We need a passive prosthetic hand for toddlers, 20 to 36 months old. This one is a left hand; we expect to sell about 300 a year. Children this age crawl, bang things and put everything in their mouths, and their parents want something that looks like a hand from close up. The child or a parent should be able to push a toy or a pacifier into its grasp and have it stay there: up to 50 g, from a 10 mm handle to something 40 mm across, with no more than 15 N to open it. The child will also lean on it with about 70 N.

It goes on a friction wrist unit with a round 38 mm face and a 1/2-20 thread, whose clamp locks whatever is screwed in. The unit needs at least four full threads. A parent must be able to turn the hand half a turn either way without tools, and it should stay there with a toy in it. Keep it under 80 mm long from the wrist face, 55 mm across the knuckles and 110 g with its mounting. While it's worn, the child shouldn't be able to touch anything hard.

It gets washed, chewed, boiled and taken out in winter, so -10 to 100 °C, and it has to survive drops from 1 m. Nothing small enough to swallow may come loose, on the arm or off it; use the toy torque test, 0.34 N m, as the measure. I'd like to make it for about €80, with no more than €8,000 spent on tooling. How it's made, and by whom, is up to you.

**Design reasoning**

**What a toddler does to it**

The toy is the small load: 50 g weighs 0.49 N. Leaning is the large one, at 70 N. Between them sits a grasp that must hold a 10 mm handle when wet, yet open to 40 mm with less than 15 N. Small parts, boiling and chewing all argue against gaps and loose pieces.

**A grip without a joint**

The obvious layout is a stiff hand with a hinged, sprung thumb. For 2 N at a thumb tip about 33 mm from its root, the spring needs only 0.07 N m, so it would work. But it adds a pin, a spring and a crevice, all in a child's mouth, and hand assembly on every unit. I choose one solid elastic moulding, made in its closed position, so that the material is the spring. There is no motor, cable or hinge.

The hardness follows from the grasp. At 50 Shore A the modulus is about 2.5 MPa. The thumb is roughly a 28 mm cantilever with a 13 by 12 mm oval section: 3 × 2.5 × 1,100 / 28³ = 0.38 N/mm. The four fingers are joined side by side for most of their length and bend as one, roughly 40 mm wide, 11 mm thick and 40 mm long: 3 × 2.5 × 4,400 / 40³ = 0.52 N/mm. In series that is 0.2 to 0.25 N/mm. A 10 mm handle is pinched with about 2 N. With a wet friction of 0.3 on two faces that holds 1.2 N, more than twice the toy's weight. Opening to 40 mm takes up to 10 N. A 30 Shore A compound, near 1.1 MPa, would hold barely more than the toy weighs; 70 Shore A, near 5.5 MPa, would need about 20 N to open.

If thumb and fingers each turn 43 degrees about their roots, the thumb tip moves away by 21 mm and the fingertips by 26 mm, which opens the grasp to about 46 mm. Spread along the thumb, that bend strains its surface by 6 × 0.75 / 28 = 16%, and by perhaps twice that if it gathers at the root. A cast rubber of this hardness stretches by several hundred percent before it breaks; whether the thumb's root lasts 16 months of opening is to be tested.

The hand is 70 mm long from its base and about 47 mm across the knuckles. The palm is solid. Just below the knuckles, 36 mm above the base, its section is only about 600 mm², so 70 N straight down gives 0.12 MPa and 5% compression. The fingers fold at about 10 N, so a hard lean lands on the palm, no higher than the knuckles, some 40 mm up.

**Turning on a screw thread**

The wrist thread is given, so the mounting is a 1/2-20 stud that the wrist unit clamps, with the hand turning on the stud's other end. Something must hold the hand at any angle. A rubber ring squeezed between the hand's base and the wrist unit is the simplest way, but the thread moves the hand 1.27 mm a turn. A 3.53 mm cord squeezed by 1.5 mm would keep only about 0.25 mm of squeeze after one turn. It would also be a loose ring in a toddler's reach.

So I squeeze the ring radially, where the thread's lead doesn't matter. The stud ends in a plain 11 mm pilot, and the ring sits on it in a 16.7 mm gland inside the hand. The gap is 2.85 mm, so a 3.53 mm cord is squeezed by 19%. The gland is 4.5 mm wide and 76% full. I estimate the ring's grip at 350 N, still to be tested. With greased friction of 0.25 at a radius of 5.5 mm, the drag is 0.48 N m. A parent can turn that easily, and hand and toy ask only about 0.012 N m. The ring is a bought EPDM O-ring, 10.69 × 3.53 mm, which stands boiling water.

The stud is 25.4 mm long and stands 8 mm out of the base. With the base set half a turn off the wrist unit, five threads engage there. Half a turn inward, the stud's tip meets the end of its bore. Where a firmer setting is wanted, the stud is tightened home to 4 N m with a 1/4 inch key; the wrist unit's clamp then locks hand and stud together, and must be opened to turn the hand.

A 70 N lean at knuckle height puts 2.9 N m on the stud where the key socket ends. With an 11.1 mm thread root and 7.3 mm across the hexagon's corners, that is 27 MPa. With a notch factor of 3 at the thread that is 80 MPa, against a yield of about 205 MPa. Stainless steel 304 carries it easily and suits a thread that is clamped and unscrewed for years.

**Metal inside a soft hand**

The moulding can't hold a thread, so a metal socket is cast into it. In steel it would weigh about 30 g, which would take the hand to 107 g; in aluminium 6061-T6 it weighs 10 g. It is a blind cup, so that liquid resin can't reach the thread.

Its outside is primed for a bond. At 4 N m a plain 19 mm barrel would load that bond with about 0.4 MPa in shear. Should the bond fail, a 25 mm flange resists pulling out, and six ribs take the ring's 0.5 N m with 0.25 MPa on their flanks. A dry ring makes that 0.9 MPa and the key's 4 N m 2 MPa; whether unbonded rubber holds that is to be tested. About 5 mm of rubber surrounds the flange. The mouth lies 0.5 mm inside the base, so that rubber and not metal lands on the wrist unit.

**A hand that will leave its mould**

An injected thermoplastic elastomer would be cheap per shot, but the palm is 40 mm thick. Its cooling time constant is 20² / (5.8 × 0.1 mm²/s), about 11 minutes, and it would sink. I also don't expect such a tool, with its side core, to fit in €8,000. At 300 a year I cast a two-part polyurethane rubber, coloured through, in a single-cavity mould: two halves, a side core for the opening between thumb and fingers, and a base plug that carries the socket. The grooves under the arch of the fingers are partly filled so that the mould draws. Nails, wrinkles and creases come from the mould, with no painting.

Socket and stud are turned from bar, which needs no tooling of their own. The socket's ribs are milled, and the stud's pilot and thread are cut in one chucking so that they run true.

**Putting it together**

The socket is screwed onto the base plug and the hand is cast round it. After trimming, the ring is greased, folded, passed through the thread and pushed into its gland. The stud goes in pilot first until it stops, then back half a turn. A 2.5 mm vent through the stud lets air and wash water out from behind the ring. For washing, the hand unscrews and the stud stays in the wrist unit.

**Against the brief**

- Length and width: met, 70 mm (71.3 mm from the wrist face when turned half a turn outward) and about 47 mm, under 80 and 55 mm.
- Mass: met, 87 g of 110 g with the stud. A denser compound could add about 10 g and still pass.
- Wrist unit: met. The 37 mm base suits the 38 mm face, and five threads engage where four are needed.
- Nothing hard to touch when worn: missed until the stop described under small parts is built. Within the half turn each way the metal is inside the rubber or the wrist unit, and the gap between them opens to 1.3 mm, or about 2.5 mm on one side when a lean rocks the hand. But nothing keeps the hand there: turned further, it widens the gap by 1.3 mm a turn and at last comes off, which bares the stud.
- Looks: nails, creases and wrinkles are there; parents must judge.
- Grasp, 10 to 40 mm, 50 g, under 15 N: met by calculation at room temperature; the stiffness, which rises in frost, is to be tested.
- Turning: met with a greased ring, half a turn each way, and it stays put with a toy. If boiling washes the grease out, the drag could rise to about 1.7 N m (friction 0.9); whether a parent can still turn it is to be tested. A sideways lean more than 7 mm off the axis will turn the hand on a greased ring; for a keen crawler, tighten the stud home. The hand then turns only with the wrist unit's clamp open, so turning without tools is met in that setting only if the clamp needs none.
- Leaning: to be tested. The metal is safe (80 of 205 MPa at the stud's thread, about 10 of 275 MPa in the socket's thinnest wall), but a 70 N sideways lean at the knuckles presses the rubber round the socket with roughly 1.6 MPa, so the hand will rock until its base lands on the wrist unit.
- Small parts: the ring is shut in while the stud is there. With the stud out it could be folded out as it went in, through the 11.5 mm bore; whether a child can do so is to be tested. For the stud the target is missed on the ring alone: 0.48 N m when new, but I estimate about 0.3 N m once the ring has set. A hand stored with its stud must have it tightened home. Nor is there a catch: the hand comes off the stud after seven and a half turns. Tightening can be forgotten, so before release socket and stud need a stop, beyond the half turn, that only a tool releases and that holds, however worn the ring, against a 70 N lean at the edge of the knuckles: 70 × 0.0235 = 1.6 N m. For washing, the wrist unit's clamp is then opened and the stud comes out with the hand. The model doesn't have this stop yet. Whether a child can bite off a piece of rubber is to be tested.
- -10 to 100 °C: to be tested, as repeated boiling ages polyurethane. The grade, still to be chosen, must be a polyether one rated for boiling water; failing that, the hand must be cast in silicone. The socket must also be anodised, as a wet steel stud corrodes bare aluminium.
- 1 m drop: to be tested, especially onto the bare stud.
- Cost: not costed. Quotes must show €80 a hand and €8,000 for tooling before release. The single-cavity casting mould, bar-turned metal and bought ring serve it.

design.py (build123d, millimetres) builds the pieces and their assembly, and ends with product, the parts list, where each made piece names the folder of its shop programs. Its other words: bodies: what moves as one, the first standing still; joins: how the copies of a body hold; joints: a tree, each at 0 in the pose drawn; holds_by: the pair that keeps a setting, or hand, or load; stops: copies that meet at the end of a range; order: each copy with the way it comes from, and how far; show: about six seconds of the product at work; stands: false if it is held, hung or bolted down; mounted: what a wall, door or bench holds; comes_out: pulls right out; part_of: the larger machine; limbs: a latch, tab or flap that bends as part of its piece; carries: the load of its use; yearly: how many are made in a year; spec: the ratings, loads, sizes and flows of such a product; tools: tool points with their payload; tolerances: datums, sizes and fits that matter, by piece.

FILE: design.py
"""Passive prosthetic hand for a child of 20 to 36 months, left: one flexible moulding on a threaded socket, with a stud and a captive friction ring.

The hand stands on its base face; +x is the back of the hand, +y the side of thumb and index finger.
"""
import math
from collections import Counter, defaultdict
from functools import cache

from build123d import *


# ---- Mount: 1/2-20 UNF, the terminal device thread of prosthetic wrist units
THREAD_D, PITCH = 12.7, 1.27
STUD_OUT = 8  # five threads in the wrist unit
WRIST_TURN = 180  # each way
END_PLAY = PITCH * WRIST_TURN / 360  # between the stud's tip and the socket's floor
STUD_LENGTH, STUD_CHAMFER = 25.4, 0.9
# The stud's inner end is a plain pilot, just under the thread's root, which runs in the friction ring
PILOT_D, PILOT_LENGTH, LEAD_IN, LEAD_ANGLE = 11, 6.5, 1.5, 20
KEY_AF, KEY_DEPTH, KEY_DRILL_D, KEY_DRILL_DEPTH, KEY_MOUTH_D = 6.35, 6.5, 6.5, 8, 7.6  # for a 1/4 inch hexagon key
VENT_D = 2.5  # lets air and wash water out from behind the ring
RING_BORE, RING_CORD = 10.69, 3.53  # O-ring AS568-205
# The socket's mouth lies just under the base face, so that the soft base lands on the forearm and not the metal
RECESS_D, RECESS_DEPTH = 23, 0.5

# ---- Socket: a blind cup in the floor of the recess, primed and bonded. Without the bond, its flange holds it in the elastomer and its ribs keep it from turning.
SOCKET_Z = STUD_OUT + RECESS_DEPTH
BORE_DEPTH = STUD_LENGTH - SOCKET_Z + END_PLAY
THREAD_LENGTH, MINOR_D = 10.5, 11.5  # class 2B; the bore runs on to the floor at the minor diameter
# The ring is shut in a gland behind the thread, and stays there with the stud out. Gland and pilot squeeze it by 19% across, at every angle; it fills 76% of the gland.
GLAND_D, GLAND_W = 16.7, 4.5  # AS568 rod gland
RING_Z = SOCKET_Z + THREAD_LENGTH + RING_CORD / 2  # against the wall that the pilot draws it to; it is drawn round, as bought
BARREL_D, FLOOR_T = 19, 1.5
FLANGE_D, FLANGE_AT, FLANGE_T = 25, 12, 2  # low enough to leave 5 of elastomer under the palm
# The ribs run from the flange to a neck at the mouth. Their flanks bear 0.25 MPa when the ring slips; 4 N m on the stud's key shears the bond with 0.2 MPa.
RIBS, RIB_T, RIB_FILLET, NECK = 6, 3, 2.5, 2
BORE_CHAMFER, CROWN_CHAMFER, EDGE_BREAK, FLANGE_FILLET = 0.3, 2.5, 0.4, 0.5
SOCKET_LENGTH = BORE_DEPTH + FLOOR_T

# ---- Hand body
HAND_LENGTH = 70
BASE_D, RIM_R = 37, 0.5  # the base meets a child's wrist unit of 38
WAIST_D, WAIST_Z = 36.6, 7
# Closed sections (x, y, z) from the wrist up, each counter-clockwise from the back of the hand
PALM = [
    [(17.5, 0, 14), (15, 10.5, 14), (6.5, 17.5, 13.5), (-6.5, 17.5, 14), (-16, 10.5, 12.5),
     (-18.5, 0.5, 13.5), (-13.5, -10.5, 14), (-4.5, -18, 14), (5.5, -18, 13), (14, -10, 12)],
    [(19.5, 0, 20), (17, 10.5, 20), (9.5, 19, 19.5), (-10, 19.5, 19.5), (-21, 10, 17),
     (-20, -1, 21), (-12, -15, 22), (-1.5, -20, 21.5), (7.5, -19, 19), (16.5, -10.5, 18.5)],
    [(20.5, 0, 25.5), (20, 5.5, 25.5), (19, 11, 25.5), (16, 15, 25.5), (10, 19, 25.5),
     (1.5, 21.5, 25), (-13.5, 20, 24.5), (-19.5, 16.5, 24.5), (-22, 9.5, 24.5), (-20, 2.5, 26),
     (-14.5, -1, 26.5), (-5.5, -3.5, 25), (-4.5, -6, 24), (-4, -11, 24.5), (-1, -17, 25.5),
     (2, -20.5, 26), (9, -22, 26), (15, -16.5, 25.5), (17.5, -11, 25.5), (19, -5, 25.5)],
]
# Sections of the digits from root to tip: middle (x, y, z), width, thickness, roll in degrees
DIGITS = {
    "index": [(10.5, 15.5, 28.5, 11, 17, 0), (12, 17.5, 36, 11.5, 16, 0), (15, 18.5, 42.5, 12, 17, 0), (12, 18, 51, 12, 13, 0),
              (8, 18, 58.5, 11.5, 11.5, 0), (2, 18, 63, 11, 10.5, 0), (-3.5, 18, 65, 10.5, 10, 5), (-9.5, 18, 65, 10.5, 9, 10),
              (-14.5, 18, 64, 9.5, 7, 15), (-17.5, 18, 64, 6, 4, 15)],
    "middle": [(12.5, 5, 27.5, 11, 16.5, 0), (13.5, 6, 35, 11, 15.5, 0), (15, 6.5, 41.5, 11, 16.5, 0), (11.5, 6, 51.5, 11, 13.5, 0),
               (7, 6, 59, 11, 12.5, 0), (0, 6, 62.5, 11, 11, 5), (-5.5, 6, 64.5, 11, 10.5, 10), (-11, 6, 64, 11.5, 10.5, 15),
               (-15.5, 6, 63, 10, 8, 15), (-18, 6.5, 63.5, 6, 4.5, 15)],
    "ring": [(13, -5, 29.5, 10, 14, 0), (14.5, -5, 35.5, 10.5, 12.5, 0), (15.5, -5, 40.5, 10.5, 13, 0), (12.5, -5.5, 48, 10.5, 12, 0),
             (8.5, -6, 53.5, 10.5, 10.5, 0), (3, -6.5, 57, 10.5, 9, 5), (-2, -7, 59, 10, 8.5, 5), (-6.5, -7, 59.5, 10, 8.5, 5),
             (-10, -7, 60, 9, 7, 10), (-12.5, -7, 61, 5.5, 4, 10)],
    "little": [(9.5, -15.5, 30.5, 11.5, 12.5, 5), (11, -16.5, 35.5, 11.5, 10, 5), (12, -17, 40, 11.5, 9, 5), (10.5, -17, 45, 10.5, 8, 5),
               (7.5, -17, 50, 9, 7, 5), (2.5, -17.5, 53, 8.5, 6.5, 5), (-2, -17.5, 54, 8.5, 7, 5), (-5.5, -17.5, 54.5, 8, 6, 10),
               (-8, -17.5, 55.5, 5, 3.5, 10)],
    "thumb": [(-16, 12, 29, 20.5, 19.5, -5), (-19.5, 13, 35.5, 16, 16, -10), (-20, 13, 42.5, 13.5, 13, -15), (-20.5, 13.5, 47, 13, 11, -15),
              (-19.5, 13.5, 50.5, 13, 11, -15), (-18, 13, 55, 12.5, 11, -15), (-18, 12, 59.5, 11.5, 9, -15), (-19.5, 11.5, 61.5, 7, 5, -15)],
}
JOINED = {("index", "middle"): 7, ("middle", "ring"): 7, ("ring", "little"): 6}  # neighbours are one up to this section
# Half a section, in half widths and half thicknesses
FINGER_HALF = [(1, 0.25), (0.75, 0.9), (0, 1.05), (-0.75, 0.9), (-1, 0.25)]
PALM_HALF = [(1, 1), (0.5, 1), (0, 1), (-0.5, 1), (-1, 1)]
EDGE_HALF = [(1, 0.35), (0.6, 0.9), (0, 1), (-0.6, 0.9), (-1, 0.35)]
THUMB_HALF = [(math.cos((k + 0.5) * math.pi / 7), math.sin((k + 0.5) * math.pi / 7)) for k in range(7)]
# How far the grooves between the fingers have formed, section by section, on the back (1) and on the palm (-1)
FINGER_GROOVES = {1: (0, 0, 0.4, 0.95), -1: (0, 0.1, 0.8, 1.2, 1.15, 1.1)}
# Under the arch of the fingers the grooves are filled by these shares, section by section, so that the mould draws
GROOVE_FILL = {("index", "middle"): {4: 0.6, 5: 0.9, 6: 1, 7: 0.7}, ("middle", "ring"): {5: 0.6, 6: 0.8, 7: 0.5}, ("ring", "little"): {5: 0.7, 6: 0.6}}
FAIRING_PASSES = 8

# Nails: root, free edge, width
NAILS = {
    "thumb": ((-24, 12, 54), (-21, 11.5, 62), 6),
    "index": ((-10.5, 17, 69), (-17.5, 17.5, 65.5), 6),
    "middle": ((-11.5, 4, 68.5), (-18.5, 5.5, 64.5), 6.5),
    "ring": ((-6, -8.5, 63.5), (-13, -8, 61.5), 5.5),
    "little": ((-2, -19, 57.5), (-8.5, -18.5, 56), 4.5),
}
# A nail from its fold inward: share of the outline, height over the skin. It lies deeper at the root by NAIL_TILT.
NAIL_RINGS = [(1.3, 1), (1.2, 0.3), (1.05, -0.5), (0.85, -0.3), (0.45, -0.2)]
NAIL_TILT = 0.5
# Wrinkles over the joints: three points of the first, step to the next, count
WRINKLES = [
    ([(-24.5, 9.5, 48), (-25.5, 13.5, 49), (-24, 18, 49.5)], (0, 0, -1.5), 3),
    ([(-3.5, 14, 68.5), (-4.5, 17.5, 69.5), (-4, 21, 69)], (2, 0, 0), 3),
    ([(-6.5, 1.5, 67), (-8, 5.5, 69.5), (-7.5, 9, 69)], (2, 0, 0), 3),
    ([(-1.5, -11, 61), (-3, -7.5, 63), (-2.5, -4, 62.5)], (2, 0, 0), 2),
    ([(2, -21, 54.5), (0.5, -18.5, 56.5), (1, -15.5, 56.5)], (2, 0, -0.5), 2),
    ([(7.5, 14.5, 64), (7, 18, 65.5), (7.5, 21.5, 64)], (1.5, 0, -1), 2),
    ([(6, 1.5, 63.5), (4.5, 5.5, 66.5), (5, 9, 65.5)], (1.5, 0, -1), 3),
    ([(7.5, -10.5, 57.5), (6.5, -6.5, 60), (7, -3.5, 59.5)], (1.5, 0, -0.5), 2),
    ([(8, -20.5, 52), (7.5, -18, 54), (8, -15.5, 53.5)], (1.5, 0, -1), 1),
]
WRINKLE_W, WRINKLE_DEPTH = 1.2, 0.25
# Creases of the palm and the fingers: points, width, depth
CREASES = [
    ([(0, 10, 32.5), (-2, 6.5, 31.5), (-4, 2.5, 29.5), (-6, 0.5, 27.5), (-10, -2, 24.5)], 2.4, 0.6),
    ([(3, 11, 33.5), (2, 7, 32), (0.5, 1.5, 29.5), (-4, -6.5, 25.5)], 1.8, 0.5),
    ([(5.5, 12, 36.5), (5.5, 6.5, 35), (6, 0.5, 33), (4.5, -9.5, 31.5)], 2, 0.45),
    ([(7.5, 21, 44), (6.5, 18, 44), (7, 15.5, 44)], 1.4, 0.3),
    ([(-19, 7.5, 47), (-16, 9.5, 47), (-15, 12.5, 47), (-16, 16.5, 47), (-18.5, 19, 47)], 1.6, 0.4),
    ([(-2, -16, 50.5), (-2, -19.5, 51), (-0.5, -21, 52)], 1.4, 0.25),
    ([(4, -16, 48), (4, -19, 48), (6, -21, 48)], 1.4, 0.3),
    # The side folds of the nails run on toward the fingertips
    ([(-11.5, 15, 68), (-14.5, 15, 66.5), (-16.5, 15, 65), (-17.5, 16, 64.5)], 1, 0.15),
    ([(-12, 2, 67), (-14.5, 2.5, 65.5), (-16, 2.5, 64.5), (-17.5, 3, 63.5)], 1, 0.15),
    ([(-6.5, -10, 63), (-9, -10.5, 61.5), (-11, -10, 61), (-12.5, -9, 60)], 1, 0.15),
]
# Seams down the thumb, through the web, along the middle finger and round the index tip. The mould parts on them at the wrist and in the window; where it would not draw there, they are cut into it
SEAMS = [
    [(-19, 8.5, 61), (-20.5, 7.5, 54), (-21.5, 7, 44.5), (-22, 6.5, 39.5), (-20, 3, 28.5), (-18.5, 0, 20), (-18.5, -1, 10), (-18.5, -1, 1.5)],
    [(6, 15.5, 50.5), (7.5, 14.5, 46), (7.5, 14, 42.5), (7, 14, 39.5), (5.5, 13.5, 36.5), (3, 13, 34), (0, 12.5, 33), (-5, 12.5, 33)],
    [(-18.5, 6.5, 63), (-17, 3.5, 62), (-15.5, 1.5, 62), (-13, 0.5, 62), (-8.5, -1, 62.5)],
    [(-16.5, 21, 64), (-18, 18.5, 64), (-17.5, 16, 63.5), (-14.5, 13.5, 63.5)],
]
SEAM_W, SEAM_H = 0.5, 0.1

# ---- Elastic motions. The body's own z is square to the pinch between thumb and fingers, its y runs along the knuckles.
PINCH_SLOPE, KNUCKLE_SLOPE = 35, 5
UPRIGHT = Rot(Y=PINCH_SLOPE) * Rot(X=KNUCKLE_SLOPE)  # stands the body on its base
BODY_PLACE = Pos(Z=STUD_OUT) * UPRIGHT
PINCH_Z = 39.2  # the plane through the pinch and the knuckles
THUMB_ROOT, KNUCKLES, PINCH = (-29, 14, 13), (-11, 4, PINCH_Z), (-49, 16, PINCH_Z)
THUMB_BEND, FINGER_BEND = 43, 43  # together they open the grasp to 46


def section(name, k):
    """The corners round section k of a digit: over its +x side from +y to -y, and back."""
    rows = DIGITS[name]
    j = min(k, len(rows) - 3)
    along = (Vector(*rows[j + 1][:3]) - Vector(*rows[max(j - 1, 0)][:3])).normalized()
    *middle, width, thickness, roll = rows[k]
    plane = Plane(middle, x_dir=along.cross(Vector(0, 1, 0).cross(along)), z_dir=along)
    plane = plane * Rot(Z=-roll)
    outline = []
    for side, grooves in FINGER_GROOVES.items():
        if name == "thumb":
            half = THUMB_HALF
        else:
            formed, outer = grooves[k] if k < len(grooves) else 1, {"index": side, "little": -side}.get(name, 0)
            plain = [edge if palm[0] * outer > 0 else palm for palm, edge in zip(PALM_HALF, EDGE_HALF)]
            half = [[a + (b - a) * formed for a, b in zip(p, q)] for p, q in zip(plain, FINGER_HALF)]
        outline += [(side * u * width / 2, -side * v * thickness / 2) for u, v in half]
    return [(plane * Pos(u, v)).position for u, v in outline], along


def band(first, second):
    """Quads between two closed rings of corners."""
    return [(first[i - 1], first[i], second[i], second[i - 1]) for i in range(len(first))]


def digit_cage():
    """Corners and quads of the five digits: tubes with domed tips, the fingers joined side by side, the thumb tied on by its web."""
    corners, quads = {}, []
    shared = {(b, k, i): (a, k, j) for (a, b), last in JOINED.items() for k in range(last + 1) for i, j in ((0, 4), (9, 5))}
    for name, rows in DIGITS.items():
        rings = []
        for k in range(len(rows)):
            points, along = section(name, k)
            rings.append([shared.get((name, k, i), (name, k, i)) for i in range(len(points))])
            for key, point in zip(rings[-1], points):
                corners[key] = (corners.get(key, point) + point) / 2
        for lower, upper in zip(rings, rings[1:]):
            quads += band(upper, lower)
        tip, n = rings[-1], len(rings[-1]) // 2
        dome = [tip[1:n - 1], [tip[0], tip[n - 1]], [tip[-1], tip[n]], tip[-2:n:-1]]
        for j in (1, 2):
            for i in range(1, n - 3):
                near, far = corners[dome[0][i]], corners[dome[3][i]]
                dome[j].insert(i, (name, len(rows), j, i))
                corners[dome[j][i]] = near + (far - near) * (j / 3) + along * (rows[-1][4] / 6)
        for lower, upper in zip(dome, dome[1:]):
            quads += band(upper, lower)[1:]
    for (a, b), shares in GROOVE_FILL.items():
        for k, share in shares.items():
            first, last = corners[a, k, 7], corners[b, k, 7]
            for i, key in enumerate(((a, k, 6), (a, k, 5), (b, k, 8)), 1):
                corners[key] += (first + (last - first) * (i / 4) - corners[key]) * share
    times = Counter(frozenset(quad) for quad in quads)
    web = band([("thumb", 0, i) for i in range(1, 7)], [("index", 0, i) for i in (8, 7, 6, 5)] + [("middle", 0, i) for i in (8, 7)])[1:]
    return corners, [quad for quad in quads if times[frozenset(quad)] == 1] + web


def open_rim(quads):
    """Each corner on the open end of a cage, with the next one."""
    sides = {(quad[i - 1], quad[i]) for quad in quads for i in range(4)}
    return {a: b for a, b in sides if (b, a) not in sides}


def refined(points, count):
    """A closed section with points put in halfway along its curve, until it has count."""
    while (n := len(points)) < count:
        points = [p for i in range(n) for p in (points[i], (points[i] + points[(i + 1) % n]) * (9 / 16) - (points[i - 1] + points[(i + 2) % n]) / 16)]
    return points


def hand_cage():
    """The digits' cage, carried down through the palm's sections to the rim of the base, and faired where they meet."""
    corners, quads = digit_cage()
    onward, upper = open_rim(quads), [("middle", 0, 4)]
    while len(upper) < len(onward):
        upper.append(onward[upper[-1]])
    count = len(upper)
    rings = [refined([Vector(*p) for p in ring], count) for ring in reversed(PALM)]
    for d, z in ((WAIST_D, WAIST_Z), (BASE_D, 2 * RIM_R), (BASE_D, 0), (BASE_D - 2 * RIM_R, 0), (BASE_D - 4 * RIM_R, 0)):
        radius = d / 2 * 3 / (2 + math.cos(math.tau / count))  # the skin lies just inside its cage
        rings.append([Vector(radius, 0, z).rotate(Axis.Z, 360 * i / count) for i in range(count)])
    for k, ring in enumerate(rings):
        lower = [("palm", k, i) for i in range(count)]
        corners.update(zip(lower, ring))
        quads += band(lower, upper)
        upper = lower
    beside = defaultdict(list)
    for quad in quads:
        for i in range(4):
            beside[quad[i]].append(quad[i - 1])
    faired = [key for key in corners if key[1] < {"palm": len(PALM), "thumb": 1}.get(key[0], 2)]
    for _ in range(FAIRING_PASSES):
        sag = {key: mean(corners[other] for other in beside[key]) - point for key, point in corners.items()}
        for key in faired:
            corners[key] -= (mean(sag[other] for other in beside[key]) - sag[key]) / 4
    return corners, quads


def mean(points):
    points = list(points)
    return sum(points[1:], points[0]) / len(points)


def smooth(corners, quads):
    """The subdivision surface of a cage: one bicubic face to a quad, but for those on an open rim."""
    rim, meet = open_rim(quads), Counter(key for quad in quads for key in quad)
    inner, ahead, behind, around = {}, {}, {}, defaultdict(list)
    for quad in quads:
        for i, key in enumerate(quad):
            before, across, after = (corners[quad[i - j]] for j in (1, 2, 3))
            pole = (corners[key] * meet[key] + (before + after) * 2 + across) / (meet[key] + 5)
            inner[quad, key] = ahead[key, quad[i - 3]] = behind[key, quad[i - 1]] = pole
            around[key].append(pole)
    side = lambda a, b: (ahead[a, b] + behind[a, b]) / 2
    faces = []
    for quad in quads:
        if not rim.keys() & set(quad):
            a, b, c, d = quad
            faces.append(Face.make_bezier_surface([
                [mean(around[a]), side(a, d), side(d, a), mean(around[d])],
                [side(a, b), inner[quad, a], inner[quad, d], side(d, c)],
                [side(b, a), inner[quad, b], inner[quad, c], side(c, d)],
                [mean(around[b]), side(b, c), side(c, b), mean(around[c])]]))
    return faces


@cache
def skin():
    """The hand's faces, each with its middle point."""
    return [(tuple(face.position_at(0.5, 0.5)), face) for face in smooth(*hand_cage())]


def on_skin(point):
    """The nearest spot of the skin, and the way out of it there."""
    place = tuple(point)
    near = sorted(skin(), key=lambda patch: math.dist(patch[0], place))[:8]
    (_, spot, _), face = min(((face.distance_to_with_closest_points(point), face) for _, face in near), key=lambda hit: hit[0][0])
    return spot, face.normal_at(spot)


def sculpted_hand():
    """The skin, closed by the flat base."""
    shell = Shell([face for _, face in skin()])
    rim = Wire([edge for edge in shell.edges() if abs((edge @ 0.5).Z) < 1e-6])
    return Solid(Shell([*shell.faces(), Face(rim)]))


def nail_bed(root, edge, width):
    """What a nail takes out of the skin: a fold all round a low dome."""
    root, edge = Vector(root), Vector(edge)
    middle, out = on_skin((root + edge) / 2)
    along, across = (edge - root) / 2, out.cross(edge - root).normalized() * (width / 2)
    full = lambda v: math.copysign(abs(v) ** 0.8, v)
    outline = [(full(math.cos(math.tau * i / 12)), full(math.sin(math.tau * i / 12))) for i in range(12)]
    corners = {"over": middle + out * 2, "crown": middle + out * NAIL_RINGS[-1][1]}
    for k, (share, height) in enumerate(NAIL_RINGS):
        for i, (u, v) in enumerate(outline):
            spot, way = on_skin(middle + (along * u + across * v) * share)
            corners[k, i] = spot + way * (height - min(height, 0) * NAIL_TILT * u * share)
    rings = [[(k, i) for i in range(len(outline))] for k in range(len(NAIL_RINGS))]
    quads = [quad for outer, inner in zip(rings, rings[1:]) for quad in band(inner, outer)]
    for i in range(0, len(outline), 2):
        quads += [("over", rings[0][i - 2], rings[0][i - 1], rings[0][i]), ("crown", rings[-1][i], rings[-1][i - 1], rings[-1][i - 2])]
    return Solid(Shell(smooth(corners, quads)))


def skin_line(points, width, height):
    """A line of V section that runs out at both ends: a crease below the skin (height under 0), or a seam above it."""
    path = Edge.make_spline([Vector(p) for p in points])
    steps, reach, sections = max(round(path.length / 1.5), 6), 1 + 0.3 / abs(height), []
    for i in range(steps + 1):
        spot, out = on_skin(path @ (i / steps))
        aside = out.cross(path % (i / steps)).normalized() * (width / 2 * reach)
        rise = min(1, 1.3 * math.sin(math.pi * i / steps) * max(path.length / 15, 1) - 0.3)
        apex = spot + out * (height * rise)
        foot = apex - out * (height * reach)
        sections.append(Wire.make_polygon([apex, foot + aside, foot - aside]))
    return Solid.make_loft(sections)


def socket_blank():
    """The outside of the socket."""
    with BuildPart() as blank:
        with BuildSketch(Plane.XZ) as profile:
            Rectangle(BARREL_D / 2, SOCKET_LENGTH, align=Align.MIN)
            chamfer(profile.vertices().group_by(Axis.X)[-1].sort_by(Axis.Y)[-1], CROWN_CHAMFER)
            with Locations((0, NECK)):
                Rectangle(FLANGE_D / 2, FLANGE_AT + FLANGE_T - NECK, align=Align.MIN)
            chamfer(profile.vertices().group_by(Axis.X)[-1], EDGE_BREAK)
            roots = [(BARREL_D / 2, NECK), (BARREL_D / 2, FLANGE_AT + FLANGE_T)]
            fillet([v for v in profile.vertices() if (v.X, v.Y) in roots], FLANGE_FILLET)
        revolve(axis=Axis.Z)
        with BuildSketch() as flutes:
            Circle(FLANGE_D)
            Circle(BARREL_D / 2, mode=Mode.SUBTRACT)
            with PolarLocations(FLANGE_D, RIBS):
                Rectangle(2 * FLANGE_D, RIB_T, mode=Mode.SUBTRACT)
            fillet([v for v in flutes.vertices() if Vector(v).length < FLANGE_D / 2], RIB_FILLET)
        extrude(amount=FLANGE_AT, mode=Mode.SUBTRACT)
    return blank.part


@cache
def make_hand_body():
    wrinkles = [[Vector(p) + Vector(step) * k for p in points] for points, step, count in WRINKLES for k in range(count)]
    with BuildPart() as hand:
        with Locations(UPRIGHT.inverse()):
            add(sculpted_hand())
            add([nail_bed(*nail) for nail in NAILS.values()], mode=Mode.SUBTRACT)
            add([skin_line(points, WRINKLE_W, -WRINKLE_DEPTH) for points in wrinkles], mode=Mode.SUBTRACT)
            add([skin_line(points, width, -depth) for points, width, depth in CREASES], mode=Mode.SUBTRACT)
            add([skin_line(points, SEAM_W, SEAM_H) for points in SEAMS])
            Cylinder(RECESS_D / 2, RECESS_DEPTH, align=(Align.CENTER, Align.CENTER, Align.MIN), mode=Mode.SUBTRACT)
            add(Pos(Z=RECESS_DEPTH) * socket_blank(), mode=Mode.SUBTRACT)
    return hand.part


def make_socket():
    with BuildPart() as socket:
        add(socket_blank())
        with BuildSketch(Plane.XZ):
            Rectangle(MINOR_D / 2, BORE_DEPTH, align=Align.MIN)
            Rectangle(THREAD_D / 2, THREAD_LENGTH, align=Align.MIN)
            with Locations((0, THREAD_LENGTH)):
                Rectangle(GLAND_D / 2, GLAND_W, align=Align.MIN)
        revolve(axis=Axis.Z, mode=Mode.SUBTRACT)
        rims = socket.edges().filter_by(GeomType.CIRCLE).filter_by(lambda edge: edge.is_closed and MINOR_D <= round(2 * edge.radius, 3) <= THREAD_D)
        chamfer(rims.filter_by_position(Axis.Z, 0, THREAD_LENGTH + GLAND_W), BORE_CHAMFER)
    return socket.part


def make_stud():
    with BuildPart() as stud:
        with BuildSketch(Plane.XZ):
            shoulder, lead = STUD_LENGTH - PILOT_LENGTH, LEAD_IN * math.tan(math.radians(LEAD_ANGLE))
            Polygon((0, 0), (THREAD_D / 2 - STUD_CHAMFER, 0), (THREAD_D / 2, STUD_CHAMFER), (THREAD_D / 2, shoulder - (THREAD_D - PILOT_D) / 2),
                    (PILOT_D / 2, shoulder), (PILOT_D / 2, STUD_LENGTH - LEAD_IN), (PILOT_D / 2 - lead, STUD_LENGTH), (0, STUD_LENGTH), align=None)
        revolve(axis=Axis.Z)
        with Locations(-Plane.XY):
            CounterSinkHole(KEY_DRILL_D / 2, KEY_MOUTH_D / 2, KEY_DRILL_DEPTH, counter_sink_angle=90)
            Hole(VENT_D / 2)
        with BuildSketch():
            RegularPolygon(KEY_AF / 2, 6, major_radius=False)
        extrude(amount=KEY_DEPTH, mode=Mode.SUBTRACT)
    return stud.part


def make_friction_ring():
    with BuildPart() as ring:
        Torus((RING_BORE + RING_CORD) / 2, RING_CORD / 2)
    return ring.part


if __name__ == "__main__":
    assembly = Compound(children=[
        BODY_PLACE * make_hand_body(),  # Hand body-1
        Location((0, 0, SOCKET_Z)) * make_socket(),  # Socket-1
        Location((0, 0, 0)) * make_stud(),  # Stud-1
        Location((0, 0, RING_Z)) * make_friction_ring(),  # Friction ring-1
    ])

product = {
    "name": "Passive prosthetic hand for a child",
    "yearly": 300,
    "part_of": "forearm prosthesis with a friction wrist unit",
    "pieces": {
        "Hand body": {"folder": "hand_body", "material": "rubber", "finish": "#a87e5a plastic"},
        "Socket": {"folder": "socket", "material": "aluminium 6061-T6", "finish": "aluminium",
                   "threads": [{"male": False, "d": THREAD_D, "pitch": PITCH, "from": [0, 0, 0], "to": [0, 0, THREAD_LENGTH]}]},
        "Stud": {"folder": "stud", "material": "stainless steel 304", "finish": "stainless steel",
                 "threads": [{"male": True, "d": THREAD_D, "pitch": PITCH, "from": [0, 0, 0], "to": [0, 0, STUD_LENGTH - PILOT_LENGTH]}]},
        # 90 Shore A. It is folded in through the thread, with food-grade silicone grease.
        "Friction ring": {"bought": f"ORING {RING_BORE}x{RING_CORD}", "material": "rubber EPDM", "finish": "black rubber"},
    },
    # The wrist unit is sold apart. It carries the hand by the stud, which its clamp locks, and which stays in it when the hand is taken off for washing.
    "bodies": {"stud": ["Stud-1"], "hand": ["Hand body-1", "Socket-1", "Friction ring-1"]},
    "joins": [["Hand body-1", "Socket-1", "overmould"]],
    "joints": [
        # The hand is set half a turn each way on the stud, and is unscrewed on the same thread. The ring grips the pilot with 350 N and drags with
        # about 0.5 N m greased or wet and 1.7 dry, the same from -180 to +540; hand and toy ask 0.012, and the toy torque test on the stud 0.34.
        # For a firmer setting the stud is run home with the key: it then turns with the hand, and the wrist unit's own clamp holds both.
        {"name": "wrist turn", "type": "screw", "on": "stud", "moves": "hand", "at": [0, 0, STUD_OUT], "axis": [0, 0, 1], "pitch": PITCH,
         "range": [-WRIST_TURN, 360 * math.ceil(BORE_DEPTH / PITCH)], "comes_out": True, "holds_by": ["Friction ring-1", "Stud-1"]},
    ],
    "stops": [{"joint": "wrist turn", "at": -WRIST_TURN, "between": ["Stud-1", "Socket-1"]}],
    # Pilot and gland set the ring's squeeze: 16 to 23% with the cord's own tolerance
    "tolerances": {
        "Stud": {"general": "ISO 2768-mK", "features": [{"at": [PILOT_D / 2, 0, RING_Z], "size": "h9", "ra": 0.8}]},
        "Socket": {"general": "ISO 2768-mK", "features": [{"at": [GLAND_D / 2, 0, THREAD_LENGTH + GLAND_W / 2], "size": "H9", "ra": 1.6}]},
    },
    # Thumb and fingers bend along their whole length and pinch with about 0.25 N for each mm of opening. Each is given as one turn about its root
    "limbs": [
        {"name": "thumb", "of": "Hand body-1", "box": [[-55, 1, 0], [THUMB_ROOT[0], 30, PINCH_Z]],
         "at": list((BODY_PLACE * Pos(THUMB_ROOT)).position), "axis": list(-BODY_PLACE.y_axis.direction), "range": [0, THUMB_BEND]},
        {"name": "fingers", "of": "Hand body-1", "box": [[-55, -20, PINCH_Z], [5, 30, 60]],
         "at": list((BODY_PLACE * Pos(KNUCKLES)).position), "axis": list(BODY_PLACE.y_axis.direction), "range": [0, FINGER_BEND]},
    ],
    "order": [
        {"put": ["Socket-1"]},
        {"put": ["Hand body-1"], "from": [0, 0, 1], "travel": RECESS_DEPTH + SOCKET_LENGTH + 2},  # cast round the socket, not pushed on
        {"put": ["Friction ring-1"], "from": [0, 0, -1], "travel": RECESS_DEPTH + BORE_DEPTH + 2},
        {"put": ["Stud-1"], "from": [0, 0, -1], "travel": RECESS_DEPTH + BORE_DEPTH + 2},
    ],
    "show": [{"move": {"thumb": 30, "fingers": 30}, "seconds": 1.5}, {"move": {"thumb": 0, "fingers": 0}, "seconds": 1.5},
             {"move": {"wrist turn": WRIST_TURN}, "seconds": 2}, {"move": {"wrist turn": 0}, "seconds": 1}],
    "stands": False,
    "mounted": ["Stud-1"],
    # The hand is passive: its own elasticity is the grip. It has no drive, cable, board or supply.
    "tools": [{"on": "Hand body-1", "at": list((BODY_PLACE * Pos(PINCH)).position), "payload_kg": 0.05}],
    "carries": [{"on": ["Hand body-1"], "newtons": 70}],  # an estimate: half the weight of a crawling child of 14 kg
    "spec": {"size": [None, None, STUD_OUT + HAND_LENGTH], "grams": 87, "mates": [["Stud-1", "1/2-20"]],
             "use": "held, wet, toy", "celsius": [-10, 100], "drop_mm": 1000},
}
